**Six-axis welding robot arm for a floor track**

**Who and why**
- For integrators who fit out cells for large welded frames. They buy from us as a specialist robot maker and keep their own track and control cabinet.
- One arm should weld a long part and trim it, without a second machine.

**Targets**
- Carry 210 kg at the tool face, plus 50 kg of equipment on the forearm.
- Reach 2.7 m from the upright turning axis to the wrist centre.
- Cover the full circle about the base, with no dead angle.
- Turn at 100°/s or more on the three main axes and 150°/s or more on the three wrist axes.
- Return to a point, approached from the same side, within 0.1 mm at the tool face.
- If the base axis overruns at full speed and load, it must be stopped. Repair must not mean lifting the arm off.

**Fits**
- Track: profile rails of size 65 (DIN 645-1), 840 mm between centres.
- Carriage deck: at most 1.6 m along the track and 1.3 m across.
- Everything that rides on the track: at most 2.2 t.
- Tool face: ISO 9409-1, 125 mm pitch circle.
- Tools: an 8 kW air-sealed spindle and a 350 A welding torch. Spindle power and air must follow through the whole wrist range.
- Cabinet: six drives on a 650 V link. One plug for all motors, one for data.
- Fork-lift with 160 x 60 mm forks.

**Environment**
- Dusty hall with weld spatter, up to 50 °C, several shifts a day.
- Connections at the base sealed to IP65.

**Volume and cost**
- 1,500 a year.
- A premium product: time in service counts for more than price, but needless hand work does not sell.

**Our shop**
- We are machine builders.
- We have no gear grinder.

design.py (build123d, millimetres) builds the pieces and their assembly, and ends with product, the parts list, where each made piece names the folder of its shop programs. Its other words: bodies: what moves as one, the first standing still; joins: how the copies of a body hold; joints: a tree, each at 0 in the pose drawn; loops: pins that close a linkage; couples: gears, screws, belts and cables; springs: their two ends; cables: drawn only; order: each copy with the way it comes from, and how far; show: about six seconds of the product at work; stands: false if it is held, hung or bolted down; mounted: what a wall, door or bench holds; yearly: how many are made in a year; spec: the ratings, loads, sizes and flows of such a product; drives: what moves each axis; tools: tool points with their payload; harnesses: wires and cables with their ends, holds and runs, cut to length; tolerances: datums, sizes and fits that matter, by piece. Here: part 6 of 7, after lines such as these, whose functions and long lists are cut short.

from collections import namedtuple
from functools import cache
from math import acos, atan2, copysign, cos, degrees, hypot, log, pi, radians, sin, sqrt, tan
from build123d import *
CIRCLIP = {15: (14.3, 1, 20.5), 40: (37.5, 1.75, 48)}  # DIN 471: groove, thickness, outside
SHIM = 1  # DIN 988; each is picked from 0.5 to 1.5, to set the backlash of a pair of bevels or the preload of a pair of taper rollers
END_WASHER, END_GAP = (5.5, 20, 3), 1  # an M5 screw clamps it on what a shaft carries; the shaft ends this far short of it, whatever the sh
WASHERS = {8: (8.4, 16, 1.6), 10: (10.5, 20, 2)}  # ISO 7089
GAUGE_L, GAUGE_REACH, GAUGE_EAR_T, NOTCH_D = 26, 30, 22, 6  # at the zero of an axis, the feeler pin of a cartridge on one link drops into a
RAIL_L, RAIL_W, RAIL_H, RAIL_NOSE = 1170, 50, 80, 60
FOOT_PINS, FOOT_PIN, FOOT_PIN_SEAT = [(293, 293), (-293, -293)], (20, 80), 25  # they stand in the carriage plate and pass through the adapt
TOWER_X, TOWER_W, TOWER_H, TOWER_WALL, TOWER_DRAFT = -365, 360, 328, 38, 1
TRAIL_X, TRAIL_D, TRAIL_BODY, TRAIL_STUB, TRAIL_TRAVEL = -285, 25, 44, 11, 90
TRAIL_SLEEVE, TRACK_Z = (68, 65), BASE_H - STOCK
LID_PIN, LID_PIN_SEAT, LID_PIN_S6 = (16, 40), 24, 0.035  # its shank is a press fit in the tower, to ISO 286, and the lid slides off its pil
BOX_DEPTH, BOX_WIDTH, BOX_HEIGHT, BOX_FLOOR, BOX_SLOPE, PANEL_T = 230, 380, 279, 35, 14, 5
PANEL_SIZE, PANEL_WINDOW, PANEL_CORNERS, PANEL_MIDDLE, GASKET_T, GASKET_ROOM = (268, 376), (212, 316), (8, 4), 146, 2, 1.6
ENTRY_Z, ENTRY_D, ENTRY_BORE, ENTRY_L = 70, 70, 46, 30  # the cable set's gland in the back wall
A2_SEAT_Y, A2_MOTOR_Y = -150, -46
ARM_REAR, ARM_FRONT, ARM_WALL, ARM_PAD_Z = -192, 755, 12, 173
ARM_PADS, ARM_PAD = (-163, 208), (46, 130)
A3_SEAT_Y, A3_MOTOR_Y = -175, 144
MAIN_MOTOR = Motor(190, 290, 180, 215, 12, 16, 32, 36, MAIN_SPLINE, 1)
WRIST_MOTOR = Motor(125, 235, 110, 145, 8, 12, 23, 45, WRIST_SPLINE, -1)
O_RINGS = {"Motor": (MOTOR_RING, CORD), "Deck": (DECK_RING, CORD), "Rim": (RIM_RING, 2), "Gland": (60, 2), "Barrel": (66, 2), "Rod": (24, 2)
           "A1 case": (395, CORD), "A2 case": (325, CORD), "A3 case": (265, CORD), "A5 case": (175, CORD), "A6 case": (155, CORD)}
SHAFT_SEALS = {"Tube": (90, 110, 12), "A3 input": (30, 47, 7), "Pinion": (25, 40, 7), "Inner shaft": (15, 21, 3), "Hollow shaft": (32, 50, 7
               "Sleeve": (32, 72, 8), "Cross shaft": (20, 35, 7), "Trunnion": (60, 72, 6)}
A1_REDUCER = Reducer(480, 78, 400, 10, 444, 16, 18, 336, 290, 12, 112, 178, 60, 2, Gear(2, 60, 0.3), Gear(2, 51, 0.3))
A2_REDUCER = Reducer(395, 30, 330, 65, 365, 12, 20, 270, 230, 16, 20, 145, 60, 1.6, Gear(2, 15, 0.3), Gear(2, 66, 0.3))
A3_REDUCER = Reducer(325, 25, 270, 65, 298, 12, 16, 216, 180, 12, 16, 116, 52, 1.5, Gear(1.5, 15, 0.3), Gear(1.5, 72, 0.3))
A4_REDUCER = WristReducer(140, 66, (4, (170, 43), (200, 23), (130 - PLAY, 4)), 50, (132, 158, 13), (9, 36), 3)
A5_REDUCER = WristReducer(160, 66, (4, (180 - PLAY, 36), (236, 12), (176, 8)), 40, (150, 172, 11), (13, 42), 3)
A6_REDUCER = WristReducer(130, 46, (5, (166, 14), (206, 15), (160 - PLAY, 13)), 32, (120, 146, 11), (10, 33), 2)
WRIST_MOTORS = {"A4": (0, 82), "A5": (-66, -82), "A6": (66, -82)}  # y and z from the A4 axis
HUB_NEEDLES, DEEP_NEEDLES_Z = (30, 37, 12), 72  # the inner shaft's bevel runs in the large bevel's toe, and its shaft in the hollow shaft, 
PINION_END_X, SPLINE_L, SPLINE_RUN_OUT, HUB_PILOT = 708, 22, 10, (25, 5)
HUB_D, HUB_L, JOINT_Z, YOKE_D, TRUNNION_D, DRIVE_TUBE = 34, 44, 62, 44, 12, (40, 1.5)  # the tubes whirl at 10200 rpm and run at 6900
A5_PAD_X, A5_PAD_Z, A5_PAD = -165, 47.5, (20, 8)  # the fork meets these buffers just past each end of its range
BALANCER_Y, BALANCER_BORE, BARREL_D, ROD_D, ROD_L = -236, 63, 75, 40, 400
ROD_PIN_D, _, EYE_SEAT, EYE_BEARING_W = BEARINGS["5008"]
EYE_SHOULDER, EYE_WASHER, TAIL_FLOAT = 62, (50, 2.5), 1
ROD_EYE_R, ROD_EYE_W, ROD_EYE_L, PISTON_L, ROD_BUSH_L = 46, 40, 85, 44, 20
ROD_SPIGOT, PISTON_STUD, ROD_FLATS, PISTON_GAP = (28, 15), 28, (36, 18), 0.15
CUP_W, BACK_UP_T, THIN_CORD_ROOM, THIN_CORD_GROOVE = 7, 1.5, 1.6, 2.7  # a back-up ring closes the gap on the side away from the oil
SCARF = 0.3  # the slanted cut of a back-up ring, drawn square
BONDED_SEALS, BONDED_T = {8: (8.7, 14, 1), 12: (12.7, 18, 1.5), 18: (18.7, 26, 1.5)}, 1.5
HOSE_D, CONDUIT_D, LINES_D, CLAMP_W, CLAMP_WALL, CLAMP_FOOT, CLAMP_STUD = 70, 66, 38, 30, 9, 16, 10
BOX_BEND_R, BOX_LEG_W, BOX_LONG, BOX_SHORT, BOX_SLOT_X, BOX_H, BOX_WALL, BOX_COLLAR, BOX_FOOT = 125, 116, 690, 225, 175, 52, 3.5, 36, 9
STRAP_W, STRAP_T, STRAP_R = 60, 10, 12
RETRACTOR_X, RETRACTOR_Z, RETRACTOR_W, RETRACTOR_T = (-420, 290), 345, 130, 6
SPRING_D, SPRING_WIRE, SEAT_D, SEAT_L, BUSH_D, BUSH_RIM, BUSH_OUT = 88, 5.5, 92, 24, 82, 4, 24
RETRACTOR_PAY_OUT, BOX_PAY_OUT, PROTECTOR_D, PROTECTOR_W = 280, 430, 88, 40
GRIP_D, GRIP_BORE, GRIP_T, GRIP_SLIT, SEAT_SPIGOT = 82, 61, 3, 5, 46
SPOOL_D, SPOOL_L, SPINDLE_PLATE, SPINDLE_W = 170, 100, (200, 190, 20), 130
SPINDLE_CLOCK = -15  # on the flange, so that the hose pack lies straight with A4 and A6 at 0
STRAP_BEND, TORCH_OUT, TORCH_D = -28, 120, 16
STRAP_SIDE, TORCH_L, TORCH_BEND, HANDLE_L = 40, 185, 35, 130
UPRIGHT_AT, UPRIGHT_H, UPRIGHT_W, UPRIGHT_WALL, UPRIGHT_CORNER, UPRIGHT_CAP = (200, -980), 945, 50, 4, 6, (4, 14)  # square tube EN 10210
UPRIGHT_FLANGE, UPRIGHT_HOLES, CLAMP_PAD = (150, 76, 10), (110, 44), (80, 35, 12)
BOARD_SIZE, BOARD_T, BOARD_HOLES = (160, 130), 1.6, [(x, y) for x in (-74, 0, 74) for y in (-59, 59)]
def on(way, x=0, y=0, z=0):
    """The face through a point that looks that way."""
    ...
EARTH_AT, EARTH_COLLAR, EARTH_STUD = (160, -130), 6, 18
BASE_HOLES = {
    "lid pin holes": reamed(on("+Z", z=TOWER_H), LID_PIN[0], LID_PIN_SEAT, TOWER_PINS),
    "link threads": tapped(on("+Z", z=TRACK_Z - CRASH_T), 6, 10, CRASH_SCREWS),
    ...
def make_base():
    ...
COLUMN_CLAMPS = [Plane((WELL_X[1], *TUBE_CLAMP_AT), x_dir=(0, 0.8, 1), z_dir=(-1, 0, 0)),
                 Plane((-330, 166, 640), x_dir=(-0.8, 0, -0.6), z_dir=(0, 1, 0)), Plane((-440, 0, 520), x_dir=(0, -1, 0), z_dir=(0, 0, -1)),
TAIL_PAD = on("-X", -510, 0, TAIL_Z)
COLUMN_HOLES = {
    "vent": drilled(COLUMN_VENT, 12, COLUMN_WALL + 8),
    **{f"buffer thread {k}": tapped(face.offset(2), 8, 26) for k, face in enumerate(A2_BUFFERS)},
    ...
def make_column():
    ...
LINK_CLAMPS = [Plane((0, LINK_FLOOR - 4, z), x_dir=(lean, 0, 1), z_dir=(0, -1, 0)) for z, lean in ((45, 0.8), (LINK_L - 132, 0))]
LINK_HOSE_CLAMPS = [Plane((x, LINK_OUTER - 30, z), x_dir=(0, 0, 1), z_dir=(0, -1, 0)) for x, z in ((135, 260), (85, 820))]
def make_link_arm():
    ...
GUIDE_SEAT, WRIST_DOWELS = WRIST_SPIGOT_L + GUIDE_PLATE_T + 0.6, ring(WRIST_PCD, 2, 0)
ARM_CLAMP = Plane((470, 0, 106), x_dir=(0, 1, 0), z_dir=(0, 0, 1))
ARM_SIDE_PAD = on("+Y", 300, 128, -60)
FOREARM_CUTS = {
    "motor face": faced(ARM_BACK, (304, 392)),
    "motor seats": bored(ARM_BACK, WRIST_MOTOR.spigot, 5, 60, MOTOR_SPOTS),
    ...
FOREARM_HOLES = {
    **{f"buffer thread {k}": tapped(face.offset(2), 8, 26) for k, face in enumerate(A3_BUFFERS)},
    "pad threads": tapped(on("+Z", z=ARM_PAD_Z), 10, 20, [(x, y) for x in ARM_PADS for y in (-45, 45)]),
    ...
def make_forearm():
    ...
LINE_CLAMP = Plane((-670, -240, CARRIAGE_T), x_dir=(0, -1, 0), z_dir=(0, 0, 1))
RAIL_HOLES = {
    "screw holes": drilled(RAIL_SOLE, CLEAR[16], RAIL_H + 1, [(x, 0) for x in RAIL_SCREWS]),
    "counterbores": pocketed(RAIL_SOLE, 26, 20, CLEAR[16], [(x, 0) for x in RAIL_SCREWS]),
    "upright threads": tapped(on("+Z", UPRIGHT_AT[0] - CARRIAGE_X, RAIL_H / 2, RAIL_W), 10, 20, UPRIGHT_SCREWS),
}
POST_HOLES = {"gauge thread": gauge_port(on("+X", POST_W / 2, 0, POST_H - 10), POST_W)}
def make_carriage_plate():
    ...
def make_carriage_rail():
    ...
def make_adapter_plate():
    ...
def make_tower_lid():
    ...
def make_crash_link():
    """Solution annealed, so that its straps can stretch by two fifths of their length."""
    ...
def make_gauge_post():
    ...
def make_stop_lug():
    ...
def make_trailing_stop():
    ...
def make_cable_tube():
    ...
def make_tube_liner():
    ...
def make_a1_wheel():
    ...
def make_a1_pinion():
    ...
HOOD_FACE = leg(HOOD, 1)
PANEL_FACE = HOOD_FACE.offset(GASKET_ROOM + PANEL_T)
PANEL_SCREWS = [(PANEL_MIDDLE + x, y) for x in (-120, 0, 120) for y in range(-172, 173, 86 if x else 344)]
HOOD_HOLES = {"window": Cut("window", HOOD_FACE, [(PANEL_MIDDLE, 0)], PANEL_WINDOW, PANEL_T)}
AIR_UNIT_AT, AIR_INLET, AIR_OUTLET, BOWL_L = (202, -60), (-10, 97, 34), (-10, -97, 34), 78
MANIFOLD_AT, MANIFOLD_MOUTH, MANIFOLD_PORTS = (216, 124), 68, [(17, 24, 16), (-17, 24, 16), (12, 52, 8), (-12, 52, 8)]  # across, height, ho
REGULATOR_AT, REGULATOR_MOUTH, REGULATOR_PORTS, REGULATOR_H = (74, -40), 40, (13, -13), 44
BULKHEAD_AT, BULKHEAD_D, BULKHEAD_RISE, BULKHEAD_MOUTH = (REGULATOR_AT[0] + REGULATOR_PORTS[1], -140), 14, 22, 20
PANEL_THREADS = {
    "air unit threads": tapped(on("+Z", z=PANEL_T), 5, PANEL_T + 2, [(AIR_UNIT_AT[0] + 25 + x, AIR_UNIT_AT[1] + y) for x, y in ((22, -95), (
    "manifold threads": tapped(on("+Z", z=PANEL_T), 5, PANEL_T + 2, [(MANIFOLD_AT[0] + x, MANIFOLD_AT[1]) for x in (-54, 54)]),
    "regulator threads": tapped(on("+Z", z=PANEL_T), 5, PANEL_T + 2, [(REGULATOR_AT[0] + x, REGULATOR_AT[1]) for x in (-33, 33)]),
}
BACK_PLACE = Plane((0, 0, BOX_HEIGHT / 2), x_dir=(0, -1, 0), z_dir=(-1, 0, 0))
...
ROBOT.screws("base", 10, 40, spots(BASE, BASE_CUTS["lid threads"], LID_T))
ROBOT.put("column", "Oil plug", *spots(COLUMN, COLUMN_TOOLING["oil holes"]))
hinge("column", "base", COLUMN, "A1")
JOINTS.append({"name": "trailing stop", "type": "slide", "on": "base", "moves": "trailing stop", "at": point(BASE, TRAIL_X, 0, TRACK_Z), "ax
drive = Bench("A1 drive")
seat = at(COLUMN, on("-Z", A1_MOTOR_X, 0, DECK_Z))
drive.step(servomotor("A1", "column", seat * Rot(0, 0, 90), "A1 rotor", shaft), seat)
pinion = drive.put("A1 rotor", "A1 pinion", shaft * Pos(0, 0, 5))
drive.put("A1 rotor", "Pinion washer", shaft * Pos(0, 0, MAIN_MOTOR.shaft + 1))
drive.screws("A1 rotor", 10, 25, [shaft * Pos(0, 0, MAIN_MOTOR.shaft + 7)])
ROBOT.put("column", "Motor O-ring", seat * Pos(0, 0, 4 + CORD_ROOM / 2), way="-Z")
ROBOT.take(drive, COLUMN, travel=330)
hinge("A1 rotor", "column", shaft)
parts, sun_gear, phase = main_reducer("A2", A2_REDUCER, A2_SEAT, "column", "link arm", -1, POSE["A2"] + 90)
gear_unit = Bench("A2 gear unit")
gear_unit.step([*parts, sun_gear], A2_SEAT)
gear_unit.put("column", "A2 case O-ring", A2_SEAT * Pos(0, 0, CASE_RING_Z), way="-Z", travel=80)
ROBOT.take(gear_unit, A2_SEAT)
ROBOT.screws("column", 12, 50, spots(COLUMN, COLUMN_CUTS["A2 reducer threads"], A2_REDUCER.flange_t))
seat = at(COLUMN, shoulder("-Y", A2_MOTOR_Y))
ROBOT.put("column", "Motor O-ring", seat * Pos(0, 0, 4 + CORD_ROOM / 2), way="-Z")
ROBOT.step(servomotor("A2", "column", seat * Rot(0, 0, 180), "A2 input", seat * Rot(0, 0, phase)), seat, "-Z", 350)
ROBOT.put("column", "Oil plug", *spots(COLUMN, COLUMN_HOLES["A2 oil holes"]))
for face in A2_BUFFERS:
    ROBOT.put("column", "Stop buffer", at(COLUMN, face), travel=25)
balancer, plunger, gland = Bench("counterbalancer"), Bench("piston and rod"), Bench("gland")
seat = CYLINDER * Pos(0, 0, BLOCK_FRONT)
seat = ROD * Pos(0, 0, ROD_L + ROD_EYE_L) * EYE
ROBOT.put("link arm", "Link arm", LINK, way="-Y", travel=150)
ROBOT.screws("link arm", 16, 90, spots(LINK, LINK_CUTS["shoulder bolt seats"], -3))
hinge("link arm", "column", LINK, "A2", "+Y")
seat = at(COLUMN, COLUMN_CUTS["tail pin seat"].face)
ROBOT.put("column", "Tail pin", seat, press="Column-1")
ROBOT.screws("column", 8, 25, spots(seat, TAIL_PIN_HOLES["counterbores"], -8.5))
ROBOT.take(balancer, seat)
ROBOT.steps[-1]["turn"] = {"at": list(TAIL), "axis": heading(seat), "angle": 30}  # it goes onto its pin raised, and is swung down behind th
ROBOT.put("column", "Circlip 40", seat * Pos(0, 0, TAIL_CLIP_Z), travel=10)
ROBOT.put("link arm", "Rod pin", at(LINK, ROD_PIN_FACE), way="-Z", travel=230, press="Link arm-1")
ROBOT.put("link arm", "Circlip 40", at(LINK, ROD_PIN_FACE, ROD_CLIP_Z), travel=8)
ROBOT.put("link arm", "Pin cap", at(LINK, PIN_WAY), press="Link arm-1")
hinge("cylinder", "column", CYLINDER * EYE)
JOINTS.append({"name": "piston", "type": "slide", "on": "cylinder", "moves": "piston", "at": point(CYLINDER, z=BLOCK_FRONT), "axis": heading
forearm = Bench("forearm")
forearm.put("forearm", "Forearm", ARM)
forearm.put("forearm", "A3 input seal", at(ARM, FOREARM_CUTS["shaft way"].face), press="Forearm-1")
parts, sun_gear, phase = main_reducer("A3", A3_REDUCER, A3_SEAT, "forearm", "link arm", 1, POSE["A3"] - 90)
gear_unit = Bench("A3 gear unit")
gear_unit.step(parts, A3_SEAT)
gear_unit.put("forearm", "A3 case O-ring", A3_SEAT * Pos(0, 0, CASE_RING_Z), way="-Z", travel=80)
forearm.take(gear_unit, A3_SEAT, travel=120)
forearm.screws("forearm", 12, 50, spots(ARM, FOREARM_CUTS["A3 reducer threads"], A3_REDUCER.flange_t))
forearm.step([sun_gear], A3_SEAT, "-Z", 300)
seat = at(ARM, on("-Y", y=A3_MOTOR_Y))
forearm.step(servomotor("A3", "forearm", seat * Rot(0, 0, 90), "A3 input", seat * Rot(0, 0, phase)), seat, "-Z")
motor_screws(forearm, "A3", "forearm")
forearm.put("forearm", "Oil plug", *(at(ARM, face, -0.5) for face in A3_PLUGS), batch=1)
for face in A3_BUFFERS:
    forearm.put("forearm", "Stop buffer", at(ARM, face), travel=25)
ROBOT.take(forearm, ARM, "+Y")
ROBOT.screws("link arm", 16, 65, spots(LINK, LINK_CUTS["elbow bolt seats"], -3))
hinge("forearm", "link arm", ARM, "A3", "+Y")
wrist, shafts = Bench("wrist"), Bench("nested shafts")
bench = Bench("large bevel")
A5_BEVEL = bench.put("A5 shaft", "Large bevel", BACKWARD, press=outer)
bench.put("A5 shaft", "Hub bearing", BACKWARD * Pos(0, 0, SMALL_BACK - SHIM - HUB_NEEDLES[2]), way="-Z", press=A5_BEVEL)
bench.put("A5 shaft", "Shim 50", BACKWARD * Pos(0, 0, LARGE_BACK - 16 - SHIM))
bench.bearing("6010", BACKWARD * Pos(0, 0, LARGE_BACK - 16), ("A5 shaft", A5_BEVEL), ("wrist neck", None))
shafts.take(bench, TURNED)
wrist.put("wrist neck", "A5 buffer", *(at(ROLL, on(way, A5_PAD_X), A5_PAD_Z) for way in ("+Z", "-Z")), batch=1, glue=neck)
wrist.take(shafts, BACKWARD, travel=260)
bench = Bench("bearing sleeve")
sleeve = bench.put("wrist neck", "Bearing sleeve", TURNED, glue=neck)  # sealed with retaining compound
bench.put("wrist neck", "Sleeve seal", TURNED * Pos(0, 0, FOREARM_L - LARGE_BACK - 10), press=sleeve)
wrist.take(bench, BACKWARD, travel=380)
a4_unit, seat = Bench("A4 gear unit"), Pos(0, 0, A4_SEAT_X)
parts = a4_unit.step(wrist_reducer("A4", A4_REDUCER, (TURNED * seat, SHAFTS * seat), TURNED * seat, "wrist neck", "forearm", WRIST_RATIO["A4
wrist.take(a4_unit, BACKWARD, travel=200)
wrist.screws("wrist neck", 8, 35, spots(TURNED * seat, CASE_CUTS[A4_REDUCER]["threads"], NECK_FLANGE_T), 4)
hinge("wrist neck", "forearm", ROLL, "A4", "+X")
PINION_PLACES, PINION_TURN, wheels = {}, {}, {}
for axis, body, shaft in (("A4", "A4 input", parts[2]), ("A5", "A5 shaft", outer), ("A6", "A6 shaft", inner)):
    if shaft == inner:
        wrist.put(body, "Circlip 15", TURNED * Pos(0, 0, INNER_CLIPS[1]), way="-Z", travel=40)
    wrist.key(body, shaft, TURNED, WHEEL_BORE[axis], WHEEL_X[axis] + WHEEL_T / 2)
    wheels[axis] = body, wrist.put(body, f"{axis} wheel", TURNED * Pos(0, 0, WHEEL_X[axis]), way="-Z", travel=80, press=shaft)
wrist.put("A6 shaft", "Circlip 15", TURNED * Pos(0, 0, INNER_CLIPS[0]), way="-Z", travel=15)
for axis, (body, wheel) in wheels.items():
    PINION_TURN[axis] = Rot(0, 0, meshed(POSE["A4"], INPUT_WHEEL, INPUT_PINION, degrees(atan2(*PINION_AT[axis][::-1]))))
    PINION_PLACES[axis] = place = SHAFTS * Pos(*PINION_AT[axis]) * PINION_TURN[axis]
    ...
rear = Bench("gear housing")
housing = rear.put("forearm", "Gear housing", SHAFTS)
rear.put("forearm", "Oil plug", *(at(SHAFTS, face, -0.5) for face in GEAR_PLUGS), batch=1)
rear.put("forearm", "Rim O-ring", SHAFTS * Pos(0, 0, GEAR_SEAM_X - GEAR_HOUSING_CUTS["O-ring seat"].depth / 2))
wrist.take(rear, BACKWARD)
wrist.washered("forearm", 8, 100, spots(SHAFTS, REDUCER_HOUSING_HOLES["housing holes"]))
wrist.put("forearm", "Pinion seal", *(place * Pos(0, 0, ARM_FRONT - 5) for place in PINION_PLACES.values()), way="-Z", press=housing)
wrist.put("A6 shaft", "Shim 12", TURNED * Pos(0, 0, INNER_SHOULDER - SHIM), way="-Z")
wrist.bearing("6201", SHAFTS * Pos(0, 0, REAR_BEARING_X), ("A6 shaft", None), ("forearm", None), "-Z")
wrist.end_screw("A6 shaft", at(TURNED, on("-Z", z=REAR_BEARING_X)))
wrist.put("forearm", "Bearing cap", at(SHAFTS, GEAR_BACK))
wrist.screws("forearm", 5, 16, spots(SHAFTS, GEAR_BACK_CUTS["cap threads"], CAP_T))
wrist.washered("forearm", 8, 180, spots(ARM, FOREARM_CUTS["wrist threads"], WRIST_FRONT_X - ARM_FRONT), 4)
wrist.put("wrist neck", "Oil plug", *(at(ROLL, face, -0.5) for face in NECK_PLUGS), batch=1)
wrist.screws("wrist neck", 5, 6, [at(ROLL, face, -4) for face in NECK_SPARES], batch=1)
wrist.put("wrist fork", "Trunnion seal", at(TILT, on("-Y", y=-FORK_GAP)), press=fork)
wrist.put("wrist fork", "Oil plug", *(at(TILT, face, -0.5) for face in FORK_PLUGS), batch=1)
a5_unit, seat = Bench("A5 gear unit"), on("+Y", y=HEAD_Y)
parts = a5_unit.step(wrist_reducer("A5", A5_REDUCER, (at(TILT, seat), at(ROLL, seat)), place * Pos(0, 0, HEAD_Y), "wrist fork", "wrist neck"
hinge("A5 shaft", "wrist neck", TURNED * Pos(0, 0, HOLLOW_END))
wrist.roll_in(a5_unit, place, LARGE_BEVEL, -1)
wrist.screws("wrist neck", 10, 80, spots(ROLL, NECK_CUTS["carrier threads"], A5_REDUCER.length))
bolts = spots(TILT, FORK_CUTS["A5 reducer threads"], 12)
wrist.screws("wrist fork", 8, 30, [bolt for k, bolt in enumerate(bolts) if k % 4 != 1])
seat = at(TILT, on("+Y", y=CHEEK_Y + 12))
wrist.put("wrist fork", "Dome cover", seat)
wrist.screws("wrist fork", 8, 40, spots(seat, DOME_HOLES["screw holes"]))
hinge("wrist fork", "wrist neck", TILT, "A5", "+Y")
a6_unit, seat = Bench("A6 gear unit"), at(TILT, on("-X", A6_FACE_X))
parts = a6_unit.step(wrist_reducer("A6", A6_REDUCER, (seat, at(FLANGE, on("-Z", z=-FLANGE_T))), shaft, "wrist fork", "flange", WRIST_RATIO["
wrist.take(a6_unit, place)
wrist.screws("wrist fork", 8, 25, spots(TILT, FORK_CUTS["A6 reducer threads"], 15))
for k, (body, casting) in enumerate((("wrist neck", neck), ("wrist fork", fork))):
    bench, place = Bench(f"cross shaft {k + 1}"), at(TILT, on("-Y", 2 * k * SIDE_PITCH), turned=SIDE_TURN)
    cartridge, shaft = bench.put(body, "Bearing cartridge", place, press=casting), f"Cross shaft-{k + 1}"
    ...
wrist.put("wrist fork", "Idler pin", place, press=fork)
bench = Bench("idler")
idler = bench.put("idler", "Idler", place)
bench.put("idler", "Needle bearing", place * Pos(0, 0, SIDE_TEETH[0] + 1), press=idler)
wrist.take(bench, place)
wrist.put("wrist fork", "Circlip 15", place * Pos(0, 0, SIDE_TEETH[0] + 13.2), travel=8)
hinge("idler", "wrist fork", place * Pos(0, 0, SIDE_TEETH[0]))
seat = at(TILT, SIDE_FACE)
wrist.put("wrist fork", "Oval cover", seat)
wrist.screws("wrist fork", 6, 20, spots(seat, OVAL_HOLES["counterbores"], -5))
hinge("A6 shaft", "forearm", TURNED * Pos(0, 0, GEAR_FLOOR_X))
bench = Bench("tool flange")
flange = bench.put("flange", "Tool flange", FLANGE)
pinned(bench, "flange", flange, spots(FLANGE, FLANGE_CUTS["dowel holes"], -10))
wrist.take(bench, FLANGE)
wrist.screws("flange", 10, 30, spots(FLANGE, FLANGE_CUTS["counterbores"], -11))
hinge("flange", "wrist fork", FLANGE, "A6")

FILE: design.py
# ---------------------------------------------------------------- cardan shafts and wrist motors, then the wrist
# Motor and pinion are parallel, so both joints of a shaft bend alike, 3.1 degrees at most, and the pinion turns evenly.
for axis, spot in WRIST_MOTORS.items():
    seat, body, size = SHAFTS * Pos(*spot, ARM_REAR), f"{axis} drive shaft", "Upper" if axis == "A4" else "Lower"
    shaft = seat * PINION_TURN[axis]
    hubs = {f"{axis} rotor": shaft * Pos(0, 0, WRIST_MOTOR.shaft - HUB_ON), f"{axis} pinion": at(PINION_PLACES[axis], on("-Z", z=PINION_END_X + HUB_ON))}
    start, end = (Vector(point(hub, z=JOINT_Z)) for hub in hubs.values())
    place = Plane((start + end) / 2, x_dir=Vector(heading(shaft, "+Y")).cross(end - start), z_dir=end - start).location
    tube = copy(body, f"{size} cardan tube", place)
    ends = [copy(owner, f"{size} cardan {part}", hub) for part in ("cross", "hub") for owner, hub in hubs.items()]
    ROBOT.step([tube, *ends], place, "-Z", 960)
    ROBOT.put("forearm", "Guide bush", at(seat, on("-Z", z=5)), press="Forearm-1")
    ROBOT.step(servomotor(axis, "forearm", seat * Rot(0, 0, 180 if axis == "A5" else 90), f"{axis} rotor", shaft), seat, "-Z")
    motor_screws(ROBOT, axis, "forearm")
    hinge(body, "forearm", place)
    hinge(f"{axis} rotor", "forearm", shaft)
    couple(body, f"{axis} pinion", 1, tube, ends[1])
    couple(f"{axis} rotor", body, 1, ends[0], tube)
ROBOT.put("forearm", "Guide plate", SHAFTS * Pos(0, 0, ARM_FRONT - GUIDE_SEAT))
clocked(ROBOT, "forearm", "Forearm-1", SHAFTS, spots(ARM, FOREARM_CUTS["dowel holes"], -10))
ROBOT.take(wrist, SHAFTS)

for body, frame, holes in (("base", POST, POST_HOLES), ("column", COLUMN, COLUMN_HOLES), ("forearm", ARM, FOREARM_HOLES), ("forearm", SHAFTS, REDUCER_HOUSING_HOLES), ("wrist fork", TILT, FORK_HOLES)):
    ROBOT.put(body, "Gauge cartridge", *spots(frame, holes["gauge thread"]), travel=GAUGE_REACH + 2)

# ---------------------------------------------------------------- connector box
CONNECTOR_BOX = BASE * Pos(TOWER_X, 0, BOX_FLOOR) * Rot(0, TOWER_DRAFT, 0)
SLOPE, BOX_BACK, WINDOW = at(CONNECTOR_BOX, PANEL_FACE), at(CONNECTOR_BOX, BACK_PLACE), spots(CONNECTOR_BOX, HOOD_HOLES["window"])[0]

BOARD, ENTRY, MODULES = at(BOX_BACK, BACK_WALL) * Pos(0, BOARD_Z, STANDOFF_L - PANEL_T), at(BOX_BACK, BACK_WALL) * Pos(0, ENTRY_Z), at(BOX_BACK, MOTOR_SOCKET_SEAT)
bench = Bench("connector box")
bench.put("base", "Box hood", CONNECTOR_BOX, way="-X", travel=200, weld=bench.put("base", "Box back", BOX_BACK))
bench.through("base", "Standoff", [BOARD * Pos(*spot, -STANDOFF_L) for spot in BOARD_HOLES], 30, WINDOW, press="Box back-1")
bench.through("base", "Resolver board", [BOARD], 30, WINDOW)
bench.through("base", "Screw M3x8", [BOARD * Pos(*spot, BOARD_T) for spot in BOARD_HOLES], 30, WINDOW)
bench.through("base", "Cable entry", [ENTRY], ENTRY_L + 30, WINDOW)
bench.through("base", "Screw M5x12", spots(BOX_BACK, BACK_THREADS["cable entry threads"], 6), 40, WINDOW)
bench.put("base", "Motor socket", MODULES)
bench.screws("base", 5, 12, spots(BOX_BACK, BACK_THREADS["motor socket threads"], 6))
SOCKET_COPIES = {name: bench.put("base", "Power socket" if "power" in name else "Signal socket", at(BOX_BACK, SOCKET_WALL) * Pos(*spot)) for name, spot in ROUND_SOCKETS.items()}
bench.screws("base", 3, 8, spots(BOX_BACK, BACK_THREADS["round socket threads"], 3))
ROBOT.take(bench, CONNECTOR_BOX, "-X")
EARTH = spots(BASE, BASE_HOLES["earth thread"], PANEL_T + BONDED_SEALS[8][2])[0]
ROBOT.through("base", "Bonded seal 8", spots(BOX_BACK, BACK_HOLES["mounts"]), 40, WINDOW)
ROBOT.through("base", "Screw M8x20", spots(BASE, BASE_HOLES["box threads"], PANEL_T + BONDED_SEALS[8][2]), 40, WINDOW)
ROBOT.through("base", "Earth stud", [EARTH], 40, WINDOW)
ROBOT.through("base", "Earth nut", [EARTH * Pos(0, 0, EARTH_COLLAR + 1)], 40, WINDOW)

# ---------------------------------------------------------------- hose carriers
SPRINGS = []


def retractor(piece, place, length, pay_out):
    """A spring and its seat, which slides with the hose as that is pulled out."""
    bench, body = Bench(piece.lower()), f"{piece.lower()} seat"
    grip = bench.put(body, "Grip ring", place * Pos(0, 0, 0.3))
    bench.put(body, "Spring seat", place, press=grip)
    SPRINGS.append({"copy": bench.put("forearm", piece, place * Pos(0, 0, SEAT_L)), "from": ["forearm", point(place, z=SEAT_L + length)], "to": [body, point(place, z=SEAT_L)]})
    JOINTS.append({"name": body, "type": "slide", "on": "forearm", "moves": body, "at": point(place), "axis": heading(place), "range": [0, pay_out], "holds_by": "load"})
    return bench


STRAPS = [ARM * Pos(x, 0, 0) * Rot(0, 0, 90) for x in ARM_PADS]
ROBOT.put("forearm", "Carrier strap", *STRAPS)
ROBOT.put("forearm", "Retractor frame", ARM)
ROBOT.screws("forearm", 10, 30, spots(ARM, RETRACTOR_HOLES["pad holes"]))
seat = at(ARM, on("+X", RETRACTOR_X[0] + RETRACTOR_T / 2, 0, RETRACTOR_Z))
ROBOT.put("forearm", "Hose bush", at(seat, on("-Z")), seat * Pos(0, 0, RETRACTOR_L), way="-Z", batch=1)
ROBOT.take(retractor("Retractor spring", seat * Pos(0, 0, BUSH_RIM), RETRACTOR_SPRING_L, RETRACTOR_PAY_OUT), ARM)
for x, y in GUIDE_RODS:
    ROBOT.put("forearm", "Guide rod", seat * Pos(x, y), way="+X" if x > 0 else "-X")
ROBOT.screws("forearm", 8, 20, [at(seat, on("-Z", *spot, -RETRACTOR_T)) for spot in GUIDE_RODS])
ROBOT.screws("forearm", 8, 20, [seat * Pos(*spot, RETRACTOR_L + RETRACTOR_T) for spot in GUIDE_RODS])
seat = at(ARM, ARM_SIDE_PAD)
ROBOT.put("forearm", "Junction plate", seat)
ROBOT.screws("forearm", 8, 25, spots(ARM, FOREARM_HOLES["bracket threads"], JUNCTION_T))
ROBOT.put("forearm", "Junction box", seat * Pos(*JUNCTION_AT, JUNCTION_T))
ROBOT.screws("forearm", 5, 10, spots(seat, JUNCTION_THREADS["box threads"], 4))
OUTRIGGER, UPRIGHT = at(COLUMN, TAIL_PAD), CARRIAGE * Pos(*UPRIGHT_AT, -(RAIL_H + UPRIGHT_W) / 2)
ROBOT.put("column", "Hose arm", OUTRIGGER)
ROBOT.screws("column", 10, 25, spots(COLUMN, COLUMN_HOLES["hose arm threads"], STRAP_T))
bench, seat = Bench("upright"), at(rails[1], RAIL_HOLES["upright threads"].face)
post = bench.put("base", "Upright", UPRIGHT)
bench.put("base", "Upright flange", seat, way="-Z", weld=bench.put("base", "Upright arm", seat * Pos(0, 0, UPRIGHT_FLANGE[2]), way="-Z", weld=post))
bench.put("base", "Clamp pad", *(at(UPRIGHT, face) for face in UPRIGHT_SEATS), batch=1, weld=post)
ROBOT.take(bench, seat)
ROBOT.screws("base", 10, 25, spots(rails[1], RAIL_HOLES["upright threads"], UPRIGHT_FLANGE[2]))
ROBOT.put("base", "Tube plug", UPRIGHT * Pos(0, 0, UPRIGHT_H), press=post)

# ---------------------------------------------------------------- tool
ROBOT.put("flange", "Dowel pin", *spots(FLANGE, FLANGE_CUTS["pin hole"], -10), press="Tool flange-1")
ROBOT.put("flange", "Tool adapter", FLANGE)
ROBOT.screws("flange", 10, 100, spots(FLANGE, TOOL_ADAPTER_CUTS["counterbores"], -13))
seat = FLANGE * Pos(0, 0, SPOOL_L) * Rot(0, 0, SPINDLE_CLOCK)
ROBOT.put("flange", "Spindle plate", seat)
ROBOT.screws("flange", 10, 30, spots(seat, SPINDLE_PLATE_CUTS["counterbores"], -11))
SPINDLE = seat * Pos(0, 0, SPINDLE_PLATE[2])
ROBOT.step([copy("flange", piece, SPINDLE) for piece in ("Spindle", "Spindle nose", "Spindle end plate", "Spindle sockets")], SPINDLE)
ROBOT.screws("flange", 10, 30, spots(seat, SPINDLE_PLATE_CUTS["spindle threads"], 14))
ROBOT.put("flange", "Eye bolt", *spots(SPINDLE, END_PLATE_THREADS["eye"]), travel=25)
seat = at(SPINDLE, SPINDLE_NOSE_FACE)
ROBOT.put("flange", "Torch strap", seat, way="-Y")
ROBOT.screws("flange", 6, 20, spots(seat, TORCH_STRAP_HOLES["nose holes"]))
TORCH = at(seat, TORCH_SEAT) * Pos(TORCH_OUT - 18, 0)
holder = Bench("torch and clamp")
holder.put("flange", "Torch neck", TORCH)
holder.put("flange", "Torch handle", at(TORCH, TORCH_HANDLE))
holder.put("flange", "Torch clamp", TORCH, travel=TORCH_L, clamp="Torch neck-1")
holder.screws("flange", 6, 30, spots(TORCH, TORCH_CLAMP_HOLES["screw hole"]))
holder.put("flange", "Torch nozzle", TORCH)
ROBOT.take(holder, TORCH, "+X")
ROBOT.screws("flange", 6, 20, spots(TORCH, TORCH_CLAMP_CUTS["strap threads"], TORCH_STRAP.thickness))

# ---------------------------------------------------------------- clamps and covers
STRAP_SEATS = [[strap * Pos(y, 0, STRAP_TOP) * Rot(0, 0, 90) for strap in STRAPS[::-1]] for y in STRAP_CLAMPS]
CONDUIT_CLAMPS = [*(("column", at(COLUMN, face)) for face in COLUMN_CLAMPS), *(("link arm", at(LINK, face)) for face in LINK_CLAMPS), *(("forearm", place) for place in (at(ARM, ARM_CLAMP), *STRAP_SEATS[0])),
                  ("forearm", spots(at(ARM, ARM_SIDE_PAD), JUNCTION_THREADS["clamp thread"])[0] * Rot(0, 0, 90)), ("flange", at(SPINDLE, SPINDLE_CLAMP))]
UPRIGHT_TOP, UPRIGHT_FOOT = (("base", at(place, CLAMP_PAD_THREADS["clamp thread"].face, turned=turned)) for place, turned in zip(PLACES["Clamp pad"], (0, -90)))
HOSE_CLAMPS = [UPRIGHT_TOP, ("column", at(OUTRIGGER, HOSE_ARM_SEAT)), *(("link arm", at(LINK, face)) for face in LINK_HOSE_CLAMPS), *(("forearm", place) for place in STRAP_SEATS[1]), UPRIGHT_FOOT]
for piece, clamps in (("Conduit clamp", CONDUIT_CLAMPS), ("Hose clamp", HOSE_CLAMPS), ("Line clamp", [("base", at(CARRIAGE, LINE_CLAMP))])):
    for body, place in clamps:
        ROBOT.put(body, piece, place, travel=40)
BOX = ARM * HOSE_BOX
ROBOT.put("forearm", "Hose box tray", BOX, way="-Z")
bolts = [at(BOX, on("-Z", *spot, BOX_H + BOX_FOOT - BOX_WALL)) for spot in BOX_SCREWS]
ROBOT.put("forearm", "Box washer", *bolts)
ROBOT.screws("forearm", 8, 16, [bolt * Pos(0, 0, 1.6) for bolt in bolts])
ROBOT.take(retractor("Box spring", at(BOX, on("+X", SEAT_RIB_X, BOX_BEND_R)), BOX_SPRING_L, BOX_PAY_OUT), BOX, "-Z")
for joint in JOINTS:
    if joint["name"] in ("A4", "A6"):  # on the way to their ends they wind the hose round the wrist, and draw it out of the box
        joint["after"] = {"box spring seat": BOX_PAY_OUT}
ROBOT.put("forearm", "Grip ring", at(BOX, on("+X", BOX_SHORT + (sum(MOUTH_RIBS[2:4]) - GRIP_T) / 2, -BOX_BEND_R)), way="-Y")
# Two rings ride on the loop to the spindle, where it would chafe on the arm. They are listed with the forearm
PROTECTOR_SPOTS, PROTECTOR_WAYS = [(625, 565, 5), (1205, 365, -205)], [(0.75, 0.3, -0.55), (0.4, -0.75, 0.5)]
PROTECTORS = [at(ARM, Plane(spot, z_dir=way)) for spot, way in zip(PROTECTOR_SPOTS, PROTECTOR_WAYS)]
ROBOT.put("forearm", "Protector ring", *PROTECTORS, batch=1)
ROBOT.put("forearm", "Hose box lid", BOX, way="-Z")
heads, nuts = ([at(BOX, on(way, *spot), LUG_H) for spot in BOX_LUGS] for way in ("-Z", "+Z"))
ROBOT.put("forearm", "Lug washer", *heads, travel=12)
ROBOT.screws("forearm", 5, 16, [place * Pos(0, 0, 1) for place in heads])
ROBOT.put("forearm", "Lug washer", *nuts, travel=12, batch=1)
ROBOT.put("forearm", "Lug nut", *(place * Pos(0, 0, 1) for place in nuts), travel=12, batch=1)
ROBOT.put("base", "Panel gasket", at(CONNECTOR_BOX, HOOD_FACE, (GASKET_ROOM - GASKET_T) / 2))
bench, seat = Bench("connector panel"), SLOPE * Pos(0, 0, -PANEL_T)
bench.put("base", "Connector panel", seat)
for piece, spot, holes in (("Air service unit", AIR_UNIT_AT, "air unit"), ("Valve manifold", MANIFOLD_AT, "manifold")):
    bench.put("base", piece, SLOPE * Pos(*spot))
    bench.screws("base", 5, 10, spots(seat, PANEL_THREADS[holes + " threads"], 6))
REGULATOR, BULKHEAD = SLOPE * Pos(*REGULATOR_AT), SLOPE * Pos(*BULKHEAD_AT)
bench.put("base", "Regulator knob", REGULATOR, press=bench.put("base", "Regulator", REGULATOR))
bench.screws("base", 5, 10, spots(seat, PANEL_THREADS["regulator threads"], 6))
bench.put("base", "Bulkhead elbow", BULKHEAD)
bench.put("base", "Bulkhead nut", at(BULKHEAD, on("-Z", z=-PANEL_T)))
ROBOT.take(bench, SLOPE)
ROBOT.screws("base", 5, 12, [SLOPE * Pos(*spot) for spot in PANEL_SCREWS])


def placed(piece, name):
    return [place * piece for place in PLACES[name]]


if __name__ == "__main__":
    assembly = Compound(children=[
        *placed(make_carriage_plate(), "Carriage plate"),  # Carriage plate
        *placed(make_carriage_rail(), "Carriage rail"),  # Carriage rail
        *placed(make_adapter_plate(), "Adapter plate"),  # Adapter plate
        *placed(make_base(), "Base"),  # Base
        *placed(make_cable_tube(), "Cable tube"),  # Cable tube
        *placed(make_tube_liner(), "Tube liner"),  # Tube liner
        *placed(make_trailing_stop(), "Trailing stop"),  # Trailing stop
        *placed(make_crash_link(), "Crash link"),  # Crash link
        *placed(make_tower_lid(), "Tower lid"),  # Tower lid
        *placed(make_gauge_post(), "Gauge post"),  # Gauge post
        *placed(make_stop_lug(), "Stop lug"),  # Stop lug
        *placed(make_column(), "Column"),  # Column
        *placed(make_a1_wheel(), "A1 wheel"),  # A1 wheel
        *placed(make_a1_pinion(), "A1 pinion"),  # A1 pinion
        *placed(make_tail_pin(), "Tail pin"),  # Tail pin
        *placed(make_barrel(), "Barrel"),  # Barrel
        *placed(make_ring_nut(), "Ring nut"),  # Ring nut
        *placed(make_cross_block(), "Cross block"),  # Cross block
        *placed(make_tail_eye(), "Tail eye"),  # Tail eye
        *placed(make_piston_rod(), "Piston rod"),  # Piston rod
        *placed(make_piston(), "Piston"),  # Piston
        *placed(make_gland(), "Gland"),  # Gland
        *placed(make_rod_eye(), "Rod eye"),  # Rod eye
        *placed(make_link_arm(), "Link arm"),  # Link arm
        *placed(make_rod_pin(), "Rod pin"),  # Rod pin
        *placed(make_forearm(), "Forearm"),  # Forearm
        *placed(make_guide_bush(), "Guide bush"),  # Guide bush
        *placed(make_guide_plate(), "Guide plate"),  # Guide plate
        *placed(make_gear_housing(), "Gear housing"),  # Gear housing
        *placed(make_bearing_cap(), "Bearing cap"),  # Bearing cap
        *placed(make_reducer_housing(), "Reducer housing"),  # Reducer housing
        *placed(make_a4_pinion_shaft(), "A4 pinion shaft"),  # A4 pinion shaft
        *placed(make_a5_pinion_shaft(), "A5 pinion shaft"),  # A5 pinion shaft
        *placed(make_a6_pinion_shaft(), "A6 pinion shaft"),  # A6 pinion shaft
        *placed(make_a4_wheel(), "A4 wheel"),  # A4 wheel
        *placed(make_a5_wheel(), "A5 wheel"),  # A5 wheel
        *placed(make_a6_wheel(), "A6 wheel"),  # A6 wheel
        *placed(make_hollow_shaft(), "Hollow shaft"),  # Hollow shaft
        *placed(make_inner_shaft(), "Inner shaft"),  # Inner shaft
        *placed(make_bearing_sleeve(), "Bearing sleeve"),  # Bearing sleeve
        *placed(make_wrist_neck(), "Wrist neck"),  # Wrist neck
        *placed(make_large_bevel(), "Large bevel"),  # Large bevel
        *placed(make_a5_bevel(), "A5 bevel"),  # A5 bevel
        *placed(make_small_bevel(), "Small bevel"),  # Small bevel
        *placed(make_cross_bevel(), "Cross bevel"),  # Cross bevel
        *placed(make_wrist_fork(), "Wrist fork"),  # Wrist fork
        *placed(make_bearing_cartridge(), "Bearing cartridge"),  # Bearing cartridge
        *placed(make_cross_shaft(), "Cross shaft"),  # Cross shaft
        *placed(make_side_gear(), "Side gear"),  # Side gear
        *placed(make_idler(), "Idler"),  # Idler
        *placed(make_idler_pin(), "Idler pin"),  # Idler pin
        *placed(make_oval_cover(), "Oval cover"),  # Oval cover
        *placed(make_dome_cover(), "Dome cover"),  # Dome cover
        *placed(make_tool_flange(), "Tool flange"),  # Tool flange
        *placed(make_connector_panel(), "Connector panel"),  # Connector panel
        *placed(make_resolver_board(), "Resolver board"),  # Resolver board
        *placed(make_box_hood(), "Box hood"),  # Box hood
        *placed(make_box_back(), "Box back"),  # Box back
        *placed(make_panel_gasket(), "Panel gasket"),  # Panel gasket
        *placed(make_carrier_strap(), "Carrier strap"),  # Carrier strap
        *placed(make_retractor_frame(), "Retractor frame"),  # Retractor frame
        *placed(make_guide_rod(), "Guide rod"),  # Guide rod
        *placed(make_spring_seat(), "Spring seat"),  # Spring seat
        *placed(make_grip_ring(), "Grip ring"),  # Grip ring
        *placed(make_hose_bush(), "Hose bush"),  # Hose bush
        *placed(make_retractor_spring(), "Retractor spring"),  # Retractor spring
        *placed(make_box_spring(), "Box spring"),  # Box spring
        *placed(make_hose_box_tray(), "Hose box tray"),  # Hose box tray
        *placed(make_hose_box_lid(), "Hose box lid"),  # Hose box lid
        *placed(make_junction_plate(), "Junction plate"),  # Junction plate
        *placed(make_hose_arm(), "Hose arm"),  # Hose arm
        *placed(make_upright(), "Upright"),  # Upright
        *placed(make_upright_arm(), "Upright arm"),  # Upright arm
        *placed(make_upright_flange(), "Upright flange"),  # Upright flange
        *placed(make_clamp_pad(), "Clamp pad"),  # Clamp pad
        *placed(make_tool_adapter(), "Tool adapter"),  # Tool adapter

        *placed(make_spindle_plate(), "Spindle plate"),  # Spindle plate
        *placed(make_torch_strap(), "Torch strap"),  # Torch strap
        *placed(make_torch_clamp(), "Torch clamp"),  # Torch clamp
        *placed(motor_housing(MAIN_MOTOR), "Main motor housing"),  # Main motor housing
        *placed(motor_stator(MAIN_MOTOR), "Main motor stator"),  # Main motor stator
        *placed(motor_brake(MAIN_MOTOR), "Main motor brake"),  # Main motor brake
        *placed(motor_resolver(MAIN_MOTOR), "Main motor resolver"),  # Main motor resolver
        *placed(motor_bearing(MAIN_MOTOR), "Main motor bearing"),  # Main motor bearing
        *placed(motor_rotor(MAIN_MOTOR), "Main motor rotor"),  # Main motor rotor
        *placed(motor_housing(WRIST_MOTOR), "Wrist motor housing"),  # Wrist motor housing
        *placed(motor_stator(WRIST_MOTOR), "Wrist motor stator"),  # Wrist motor stator
        *placed(motor_brake(WRIST_MOTOR), "Wrist motor brake"),  # Wrist motor brake
        *placed(motor_resolver(WRIST_MOTOR), "Wrist motor resolver"),  # Wrist motor resolver
        *placed(motor_bearing(WRIST_MOTOR), "Wrist motor bearing"),  # Wrist motor bearing
        *placed(motor_rotor(WRIST_MOTOR), "Wrist motor rotor"),  # Wrist motor rotor
        *placed(reducer_case(A1_REDUCER), "A1 reducer case"),  # A1 reducer case
        *placed(reducer_carrier(A1_REDUCER), "A1 reducer carrier"),  # A1 reducer carrier
        *placed(reducer_bearing(A1_REDUCER), "A1 reducer bearing"),  # A1 reducer bearing
        *placed(reducer_seal(A1_REDUCER), "A1 reducer seal"),  # A1 reducer seal
        *placed(lobed_disc(A1_REDUCER), "A1 reducer disc"),  # A1 reducer disc
        *placed(crankshaft(A1_REDUCER), "A1 reducer crankshaft"),  # A1 reducer crankshaft
        *placed(centre_gear(), "A1 reducer input gear"),  # A1 reducer input gear
        *placed(reducer_case(A2_REDUCER), "A2 reducer case"),  # A2 reducer case
        *placed(reducer_carrier(A2_REDUCER), "A2 reducer carrier"),  # A2 reducer carrier
        *placed(reducer_bearing(A2_REDUCER), "A2 reducer bearing"),  # A2 reducer bearing
        *placed(reducer_seal(A2_REDUCER), "A2 reducer seal"),  # A2 reducer seal
        *placed(lobed_disc(A2_REDUCER), "A2 reducer disc"),  # A2 reducer disc
        *placed(crankshaft(A2_REDUCER), "A2 reducer crankshaft"),  # A2 reducer crankshaft
        *placed(input_gear(A2_REDUCER, A2_SEAT_Y - A2_MOTOR_Y), "A2 reducer input gear"),  # A2 reducer input gear
        *placed(reducer_case(A3_REDUCER), "A3 reducer case"),  # A3 reducer case
        *placed(reducer_carrier(A3_REDUCER), "A3 reducer carrier"),  # A3 reducer carrier
        *placed(reducer_bearing(A3_REDUCER), "A3 reducer bearing"),  # A3 reducer bearing
        *placed(reducer_seal(A3_REDUCER), "A3 reducer seal"),  # A3 reducer seal
        *placed(lobed_disc(A3_REDUCER), "A3 reducer disc"),  # A3 reducer disc
        *placed(crankshaft(A3_REDUCER), "A3 reducer crankshaft"),  # A3 reducer crankshaft
        *placed(input_gear(A3_REDUCER, A3_SEAT_Y - A3_MOTOR_Y), "A3 reducer input gear"),  # A3 reducer input gear
        *placed(wrist_case(A4_REDUCER), "A4 reducer case"),  # A4 reducer case
        *placed(wrist_carrier(A4_REDUCER), "A4 reducer carrier"),  # A4 reducer carrier
        *placed(wrist_bearing(A4_REDUCER), "A4 reducer bearing"),  # A4 reducer bearing
        *placed(wrist_seal(A4_REDUCER), "A4 reducer seal"),  # A4 reducer seal
        *placed(wrist_disc(A4_REDUCER), "A4 reducer disc"),  # A4 reducer disc
        *placed(eccentric_shaft(A4_REDUCER), "A4 reducer eccentric shaft"),  # A4 reducer eccentric shaft
        *placed(wrist_case(A5_REDUCER), "A5 reducer case"),  # A5 reducer case
        *placed(wrist_carrier(A5_REDUCER), "A5 reducer carrier"),  # A5 reducer carrier
        *placed(wrist_bearing(A5_REDUCER), "A5 reducer bearing"),  # A5 reducer bearing
        *placed(wrist_seal(A5_REDUCER), "A5 reducer seal"),  # A5 reducer seal
        *placed(wrist_disc(A5_REDUCER), "A5 reducer disc"),  # A5 reducer disc
        *placed(eccentric_shaft(A5_REDUCER), "A5 reducer eccentric shaft"),  # A5 reducer eccentric shaft
        *placed(wrist_case(A6_REDUCER), "A6 reducer case"),  # A6 reducer case
        *placed(wrist_carrier(A6_REDUCER), "A6 reducer carrier"),  # A6 reducer carrier
        *placed(wrist_bearing(A6_REDUCER), "A6 reducer bearing"),  # A6 reducer bearing
        *placed(wrist_seal(A6_REDUCER), "A6 reducer seal"),  # A6 reducer seal
        *placed(wrist_disc(A6_REDUCER), "A6 reducer disc"),  # A6 reducer disc
        *placed(eccentric_shaft(A6_REDUCER), "A6 reducer eccentric shaft"),  # A6 reducer eccentric shaft
        *placed(inner_ring("6002"), "Bearing 6002 inner ring"),  # Bearing 6002 inner ring
        *placed(outer_ring("6002"), "Bearing 6002 outer ring"),  # Bearing 6002 outer ring
        *placed(inner_ring("6005"), "Bearing 6005 inner ring"),  # Bearing 6005 inner ring
        *placed(outer_ring("6005"), "Bearing 6005 outer ring"),  # Bearing 6005 outer ring
        *placed(inner_ring("6010"), "Bearing 6010 inner ring"),  # Bearing 6010 inner ring
        *placed(outer_ring("6010"), "Bearing 6010 outer ring"),  # Bearing 6010 outer ring
        *placed(inner_ring("61810"), "Bearing 61810 inner ring"),  # Bearing 61810 inner ring
        *placed(outer_ring("61810"), "Bearing 61810 outer ring"),  # Bearing 61810 outer ring
        *placed(inner_ring("61812"), "Bearing 61812 inner ring"),  # Bearing 61812 inner ring
        *placed(outer_ring("61812"), "Bearing 61812 outer ring"),  # Bearing 61812 outer ring
        *placed(inner_ring("6201"), "Bearing 6201 inner ring"),  # Bearing 6201 inner ring
        *placed(outer_ring("6201"), "Bearing 6201 outer ring"),  # Bearing 6201 outer ring
        *placed(bearing_cone(), "Bearing 30302 cone"),  # Bearing 30302 cone
        *placed(bearing_cup(), "Bearing 30302 cup"),  # Bearing 30302 cup
        *placed(plain_ring(15, 21, 12), "Needle bearing"),  # Needle bearing
        *placed(plain_ring(*HUB_NEEDLES), "Hub bearing"),  # Hub bearing
        *placed(plain_ring(HOLLOW_D, *HOLLOW_NEEDLES), "Hollow shaft bearing"),  # Hollow shaft bearing
        *placed(wave_washer(), "Wave washer"),  # Wave washer
        *placed(plain_ring(*END_WASHER), "End washer"),  # End washer
        *placed(plain_ring(12, 18, SHIM), "Shim 12"),  # Shim 12
        *placed(plain_ring(15, 21, SHIM), "Shim 15"),  # Shim 15
        *placed(plain_ring(30, 42, SHIM), "Shim 30"),  # Shim 30
        *placed(plain_ring(50, 62, SHIM), "Shim 50"),  # Shim 50
        *placed(cardan_tube("A4"), "Upper cardan tube"),  # Upper cardan tube
        *placed(joint_cross(), "Upper cardan cross"),  # Upper cardan cross
        *placed(joint_hub(), "Upper cardan hub"),  # Upper cardan hub
        *placed(cardan_tube("A5"), "Lower cardan tube"),  # Lower cardan tube
        *placed(joint_cross(), "Lower cardan cross"),  # Lower cardan cross
        *placed(joint_hub(), "Lower cardan hub"),  # Lower cardan hub
        *placed(inner_ring("5008"), "Bearing 5008 inner ring"),  # Bearing 5008 inner ring
        *placed(outer_ring("5008"), "Bearing 5008 outer ring"),  # Bearing 5008 outer ring
        *placed(plain_ring(ROD_PIN_D, *EYE_WASHER), "Eye washer"),  # Eye washer
        *placed(grease_nipple(), "Grease nipple"),  # Grease nipple
        *placed(plain_ring(ROD_D, ROD_D + 4, ROD_BUSH_L), "Rod bush"),  # Rod bush
        *placed(lip_seal(*SHAFT_SEALS["Tube"]), "Tube seal"),  # Tube seal
        *placed(lip_seal(*SHAFT_SEALS["A3 input"]), "A3 input seal"),  # A3 input seal
        *placed(lip_seal(*SHAFT_SEALS["Pinion"]), "Pinion seal"),  # Pinion seal
        *placed(lip_seal(*SHAFT_SEALS["Inner shaft"]), "Inner shaft seal"),  # Inner shaft seal
        *placed(lip_seal(*SHAFT_SEALS["Hollow shaft"]), "Hollow shaft seal"),  # Hollow shaft seal
        *placed(lip_seal(*SHAFT_SEALS["Sleeve"]), "Sleeve seal"),  # Sleeve seal
        *placed(lip_seal(*SHAFT_SEALS["Cross shaft"]), "Cross shaft seal"),  # Cross shaft seal
        *placed(lip_seal(*SHAFT_SEALS["Trunnion"]), "Trunnion seal"),  # Trunnion seal
        *placed(lip_seal(ROD_D, 50, 7), "Rod seal"),  # Rod seal
        *placed(lip_seal(ROD_D, 50, 7), "Rod wiper"),  # Rod wiper
        *placed(piston_seal(), "Piston seal"),  # Piston seal
        *placed(slit_ring(PISTON.grooves[0][0], BALANCER_BORE, BACK_UP_T, SCARF), "Piston back-up ring"),  # Piston back-up ring
        *placed(slit_ring(PISTON_ROD.grooves[0][0], ROD_SPIGOT[0], BACK_UP_T, SCARF), "Rod back-up ring"),  # Rod back-up ring
        *placed(slit_ring(PISTON.grooves[1][0], BALANCER_BORE, 6, 2), "Guide ring"),  # Guide ring
        *placed(o_ring(*O_RINGS["Motor"]), "Motor O-ring"),  # Motor O-ring
        *placed(o_ring(*O_RINGS["Deck"]), "Deck O-ring"),  # Deck O-ring
        *placed(o_ring(*O_RINGS["Rim"]), "Rim O-ring"),  # Rim O-ring
        *placed(o_ring(*O_RINGS["Gland"]), "Gland O-ring"),  # Gland O-ring
        *placed(o_ring(*O_RINGS["Barrel"]), "Barrel O-ring"),  # Barrel O-ring
        *placed(o_ring(*O_RINGS["Rod"]), "Rod O-ring"),  # Rod O-ring
        *placed(o_ring(*O_RINGS["A1 case"]), "A1 case O-ring"),  # A1 case O-ring
        *placed(o_ring(*O_RINGS["A2 case"]), "A2 case O-ring"),  # A2 case O-ring
        *placed(o_ring(*O_RINGS["A3 case"]), "A3 case O-ring"),  # A3 case O-ring
        *placed(o_ring(*O_RINGS["A5 case"]), "A5 case O-ring"),  # A5 case O-ring
        *placed(o_ring(*O_RINGS["A6 case"]), "A6 case O-ring"),  # A6 case O-ring
        *placed(parallel_key(12), "Key 12"),  # Key 12
        *placed(parallel_key(16), "Key 16"),  # Key 16
        *placed(circlip(15), "Circlip 15"),  # Circlip 15
        *placed(circlip(40), "Circlip 40"),  # Circlip 40
        *placed(dowel(*FOOT_PIN), "Foot pin"),  # Foot pin
        *placed(lid_pin(*LID_PIN), "Lid pin"),  # Lid pin
        *placed(dowel(8, 20), "Housing pin"),  # Housing pin
        *placed(dowel(10, 20), "Dowel pin"),  # Dowel pin
        *placed(diamond_pin(10), "Diamond pin"),  # Diamond pin
        *placed(diamond_pin(8), "Housing diamond pin"),  # Housing diamond pin
        *placed(accumulator(), "Accumulator"),  # Accumulator
        *placed(pressure_gauge(), "Pressure gauge"),  # Pressure gauge
        *placed(capped_nipple(12, 34), "Filling valve"),  # Filling valve
        *placed(screw_plug(), "Screw plug"),  # Screw plug
        *placed(breather(), "Breather"),  # Breather
        *placed(screw_plug(12), "Burst disc"),  # Burst disc
        *placed(plain_ring(*BONDED_SEALS[8]), "Bonded seal 8"),  # Bonded seal 8
        *placed(plain_ring(*BONDED_SEALS[12]), "Bonded seal 12"),  # Bonded seal 12
        *placed(plain_ring(*BONDED_SEALS[18]), "Bonded seal 18"),  # Bonded seal 18
        *placed(oil_plug(), "Oil plug"),  # Oil plug
        *placed(end_cap(), "Pin cap"),  # Pin cap
        *placed(plain_ring(TRAIL_BODY - 0.6, *TRAIL_SLEEVE), "Stop sleeve"),  # Stop sleeve
        *placed(plain_ring(0, *A5_PAD), "A5 buffer"),  # A5 buffer
        *placed(gauge_cartridge(), "Gauge cartridge"),  # Gauge cartridge
        *placed(stop_buffer(), "Stop buffer"),  # Stop buffer
        *placed(hose_clamp(CONDUIT_D), "Conduit clamp"),  # Conduit clamp
        *placed(hose_clamp(HOSE_D), "Hose clamp"),  # Hose clamp
        *placed(hose_clamp(LINES_D), "Line clamp"),  # Line clamp
        *placed(motor_socket(), "Motor socket"),  # Motor socket
        *placed(cable_entry(), "Cable entry"),  # Cable entry
        *placed(round_socket(), "Signal socket"),  # Signal socket
        *placed(round_socket(), "Power socket"),  # Power socket
        *placed(earth_stud(), "Earth stud"),  # Earth stud
        *placed(lock_nut(8, 13, 6.8), "Earth nut"),  # Earth nut
        *placed(air_unit(), "Air service unit"),  # Air service unit
        *placed(valve_manifold(), "Valve manifold"),  # Valve manifold
        *placed(regulator(), "Regulator"),  # Regulator
        *placed(regulator_knob(), "Regulator knob"),  # Regulator knob
        *placed(bulkhead_elbow(), "Bulkhead elbow"),  # Bulkhead elbow
        *placed(bulkhead_nut(), "Bulkhead nut"),  # Bulkhead nut
        *placed(runner_block(), "Runner block"),  # Runner block
        *placed(tube_plug(), "Tube plug"),  # Tube plug
        *placed(protector_ring(), "Protector ring"),  # Protector ring
        *placed(junction_box(), "Junction box"),  # Junction box
        *placed(spindle(), "Spindle"),  # Spindle
        *placed(spindle_nose(), "Spindle nose"),  # Spindle nose
        *placed(spindle_end_plate(), "Spindle end plate"),  # Spindle end plate
        *placed(spindle_sockets(), "Spindle sockets"),  # Spindle sockets
        *placed(eye_bolt(), "Eye bolt"),  # Eye bolt
        *placed(torch_neck(), "Torch neck"),  # Torch neck
        *placed(torch_handle(), "Torch handle"),  # Torch handle
        *placed(gas_nozzle(), "Torch nozzle"),  # Torch nozzle
        *placed(plain_ring(3, 4.2, STANDOFF_L), "Standoff"),  # Standoff
        *placed(anchor_bolt(), "Anchor bolt"),  # Anchor bolt
        *placed(plain_ring(25, 44, 4), "Anchor washer"),  # Anchor washer
        *placed(plain_ring(10.5, 32, 6), "Pinion washer"),  # Pinion washer
        *placed(plain_ring(*WASHERS[8]), "Hardened washer 8"),  # Hardened washer 8
        *placed(plain_ring(*WASHERS[10]), "Hardened washer 10"),  # Hardened washer 10
        *placed(plain_ring(*WASHERS[8]), "Box washer"),  # Box washer
        *placed(plain_ring(5.3, 10, 1), "Lug washer"),  # Lug washer
        *placed(lock_nut(5, 8, 4.7), "Lug nut"),  # Lug nut
        *placed(cap_screw(3, 8), "Screw M3x8"),  # Screw M3x8
        *placed(cap_screw(5, 6), "Screw M5x6"),  # Screw M5x6
        *placed(cap_screw(5, 10), "Screw M5x10"),  # Screw M5x10
        *placed(cap_screw(5, 12), "Screw M5x12"),  # Screw M5x12
        *placed(cap_screw(5, 16), "Screw M5x16"),  # Screw M5x16
        *placed(cap_screw(6, 20), "Screw M6x20"),  # Screw M6x20
        *placed(cap_screw(6, 30), "Screw M6x30"),  # Screw M6x30
        *placed(cap_screw(8, 16), "Screw M8x16"),  # Screw M8x16
        *placed(cap_screw(8, 20), "Screw M8x20"),  # Screw M8x20
        *placed(cap_screw(8, 25), "Screw M8x25"),  # Screw M8x25
        *placed(cap_screw(8, 30), "Screw M8x30"),  # Screw M8x30
        *placed(cap_screw(8, 35), "Screw M8x35"),  # Screw M8x35
        *placed(cap_screw(8, 40), "Screw M8x40"),  # Screw M8x40
        *placed(cap_screw(8, 100), "Screw M8x100"),  # Screw M8x100
        *placed(cap_screw(8, 180), "Screw M8x180"),  # Screw M8x180
        *placed(cap_screw(10, 25), "Screw M10x25"),  # Screw M10x25
        *placed(cap_screw(10, 30), "Screw M10x30"),  # Screw M10x30
        *placed(cap_screw(10, 40), "Screw M10x40"),  # Screw M10x40
        *placed(cap_screw(10, 45), "Screw M10x45"),  # Screw M10x45
        *placed(cap_screw(10, 80), "Screw M10x80"),  # Screw M10x80
        *placed(cap_screw(10, 100), "Screw M10x100"),  # Screw M10x100
        *placed(cap_screw(12, 35), "Screw M12x35"),  # Screw M12x35
        *placed(cap_screw(12, 50), "Screw M12x50"),  # Screw M12x50
        *placed(cap_screw(16, 60), "Screw M16x60"),  # Screw M16x60
        *placed(cap_screw(16, 65), "Screw M16x65"),  # Screw M16x65
        *placed(cap_screw(16, 80), "Screw M16x80"),  # Screw M16x80
        *placed(cap_screw(16, 90), "Screw M16x90"),  # Screw M16x90
        *placed(cap_screw(16, 100), "Screw M16x100"),  # Screw M16x100
        *placed(cap_screw(16, 130), "Screw M16x130"),  # Screw M16x130
    ])

# ================================================================ pieces
ORANGE, DARK, GREY, BLACK, BOX_GREY = "#e2711f paint", "#2b2d31 paint", "#858b92 paint", "black paint", "#a9bdd1 plastic"
IRON, CAST_ALLOY, ALLOY, MILD, GEAR_STEEL, TOUGH = "ductile iron", "aluminium A356", "aluminium 6061-T6", "mild steel S235", "case-hardening steel 16MnCr5", "alloy steel 42CrMo4"


def made(material, finish, *names):
    return {name: {"folder": name.lower().replace(" ", "_"), "material": material, "finish": finish} for name in names}


def bought(name, material="steel", finish=None, **more):
    return {"bought": name, "material": material, "finish": finish or material, **more}


PIECES = {
    **made(IRON, DARK, "Base"),
    **made(IRON, ORANGE, "Column", "Link arm", "Wrist neck", "Wrist fork", "Stop lug"),
    **made(CAST_ALLOY, ORANGE, "Forearm", "Oval cover", "Dome cover", "Gear housing", "Reducer housing"),
    **made(MILD, ORANGE, "Carriage plate", "Carriage rail", "Adapter plate"),
    **made(MILD, DARK, "Gauge post", "Box hood", "Box back", "Hose arm"),
    **made("structural steel S355", DARK, "Tower lid", "Barrel", "Cross block", "Tail eye"),
    **made(MILD, "zinc steel", "Connector panel", "Carrier strap", "Junction plate", "Torch strap"),
    **made(MILD, GREY, "Upright"),
    **made(MILD, "steel", "Bearing sleeve"),
    **made("steel C45", "blackened steel", "Gland", "Ring nut", "Rod eye"),
    **made(TOUGH, "blackened steel", "Trailing stop"),
    **made("steel C45", "steel", "Cable tube", "Piston", "Bearing cartridge", "Bearing cap"),
    **made("steel C45", "chrome", "Piston rod"),
    **made(TOUGH, "steel", "Tail pin", "Rod pin", "Hollow shaft", "Cross shaft", "Tool flange"),
    **made(GEAR_STEEL, "steel", "A1 wheel", "A1 pinion", "Inner shaft", "Large bevel", "A5 bevel", "Small bevel", "Cross bevel", "Side gear", "Idler", "Idler pin", *(f"{axis} {piece}" for axis in WRIST_MOTORS for piece in ("pinion shaft", "wheel"))),
    **made(ALLOY, "aluminium", "Guide rod", "Torch clamp"),
    **made(ALLOY, DARK, "Tool adapter", "Spindle plate"),
    **made("aluminium 5052-H32", "aluminium", "Retractor frame"),
    **made("spring steel", "steel", "Retractor spring", "Box spring"),
    **made("acetal (POM)", "black plastic", "Spring seat", "Grip ring", "Hose bush", "Guide bush", "Guide plate", "Tube liner"),
    **made("PP", BOX_GREY, "Hose box tray", "Hose box lid"),
    **made("FR4", "green plastic", "Resolver board"),
    **made("rubber NBR", "black rubber", "Panel gasket"),
    **made(MILD, GREY, "Upright arm", "Upright flange", "Clamp pad"),
    **made("stainless steel 304", "steel", "Crash link"),
    **{name: {"bought": name.replace("Screw", "ISO4762")} for name in PLACES if name.startswith("Screw M")},
    **{f"Bearing {size} {side} ring": {"bought": f"BEARING {size}"} for size in ("6002", "6005", "6201") for side in ("inner", "outer")},
    **{f"Bearing {size} {side} ring": bought(name) for size, name in (("6010", "deep groove ball bearing 6010, 50 x 80 x 16"), ("61810", "thin section bearing 50 x 65 x 7, radial, open, 6.8 kN"),
                                                                       ("61812", "thin section bearing 60 x 78 x 10, radial, open, 11.4 kN"),
                                                                       ("5008", "sealed full-complement roller bearing SL04 5008-PP, 40 x 68 x 38, greased, 79 kN")) for side in ("inner", "outer")},
    **{f"Circlip {d}": bought(f"shaft circlip DIN 471 {d} x {thick}, groove {groove} x {thick + 0.1:g}", "spring steel", "blackened steel", flexible=True) for d, (groove, thick, _) in CIRCLIP.items()},
    "Needle bearing": bought("drawn cup needle bearing HK1512, 15 x 21 x 12"),
    "Hub bearing": bought("drawn cup needle bearing HK3012, 30 x 37 x 12"),
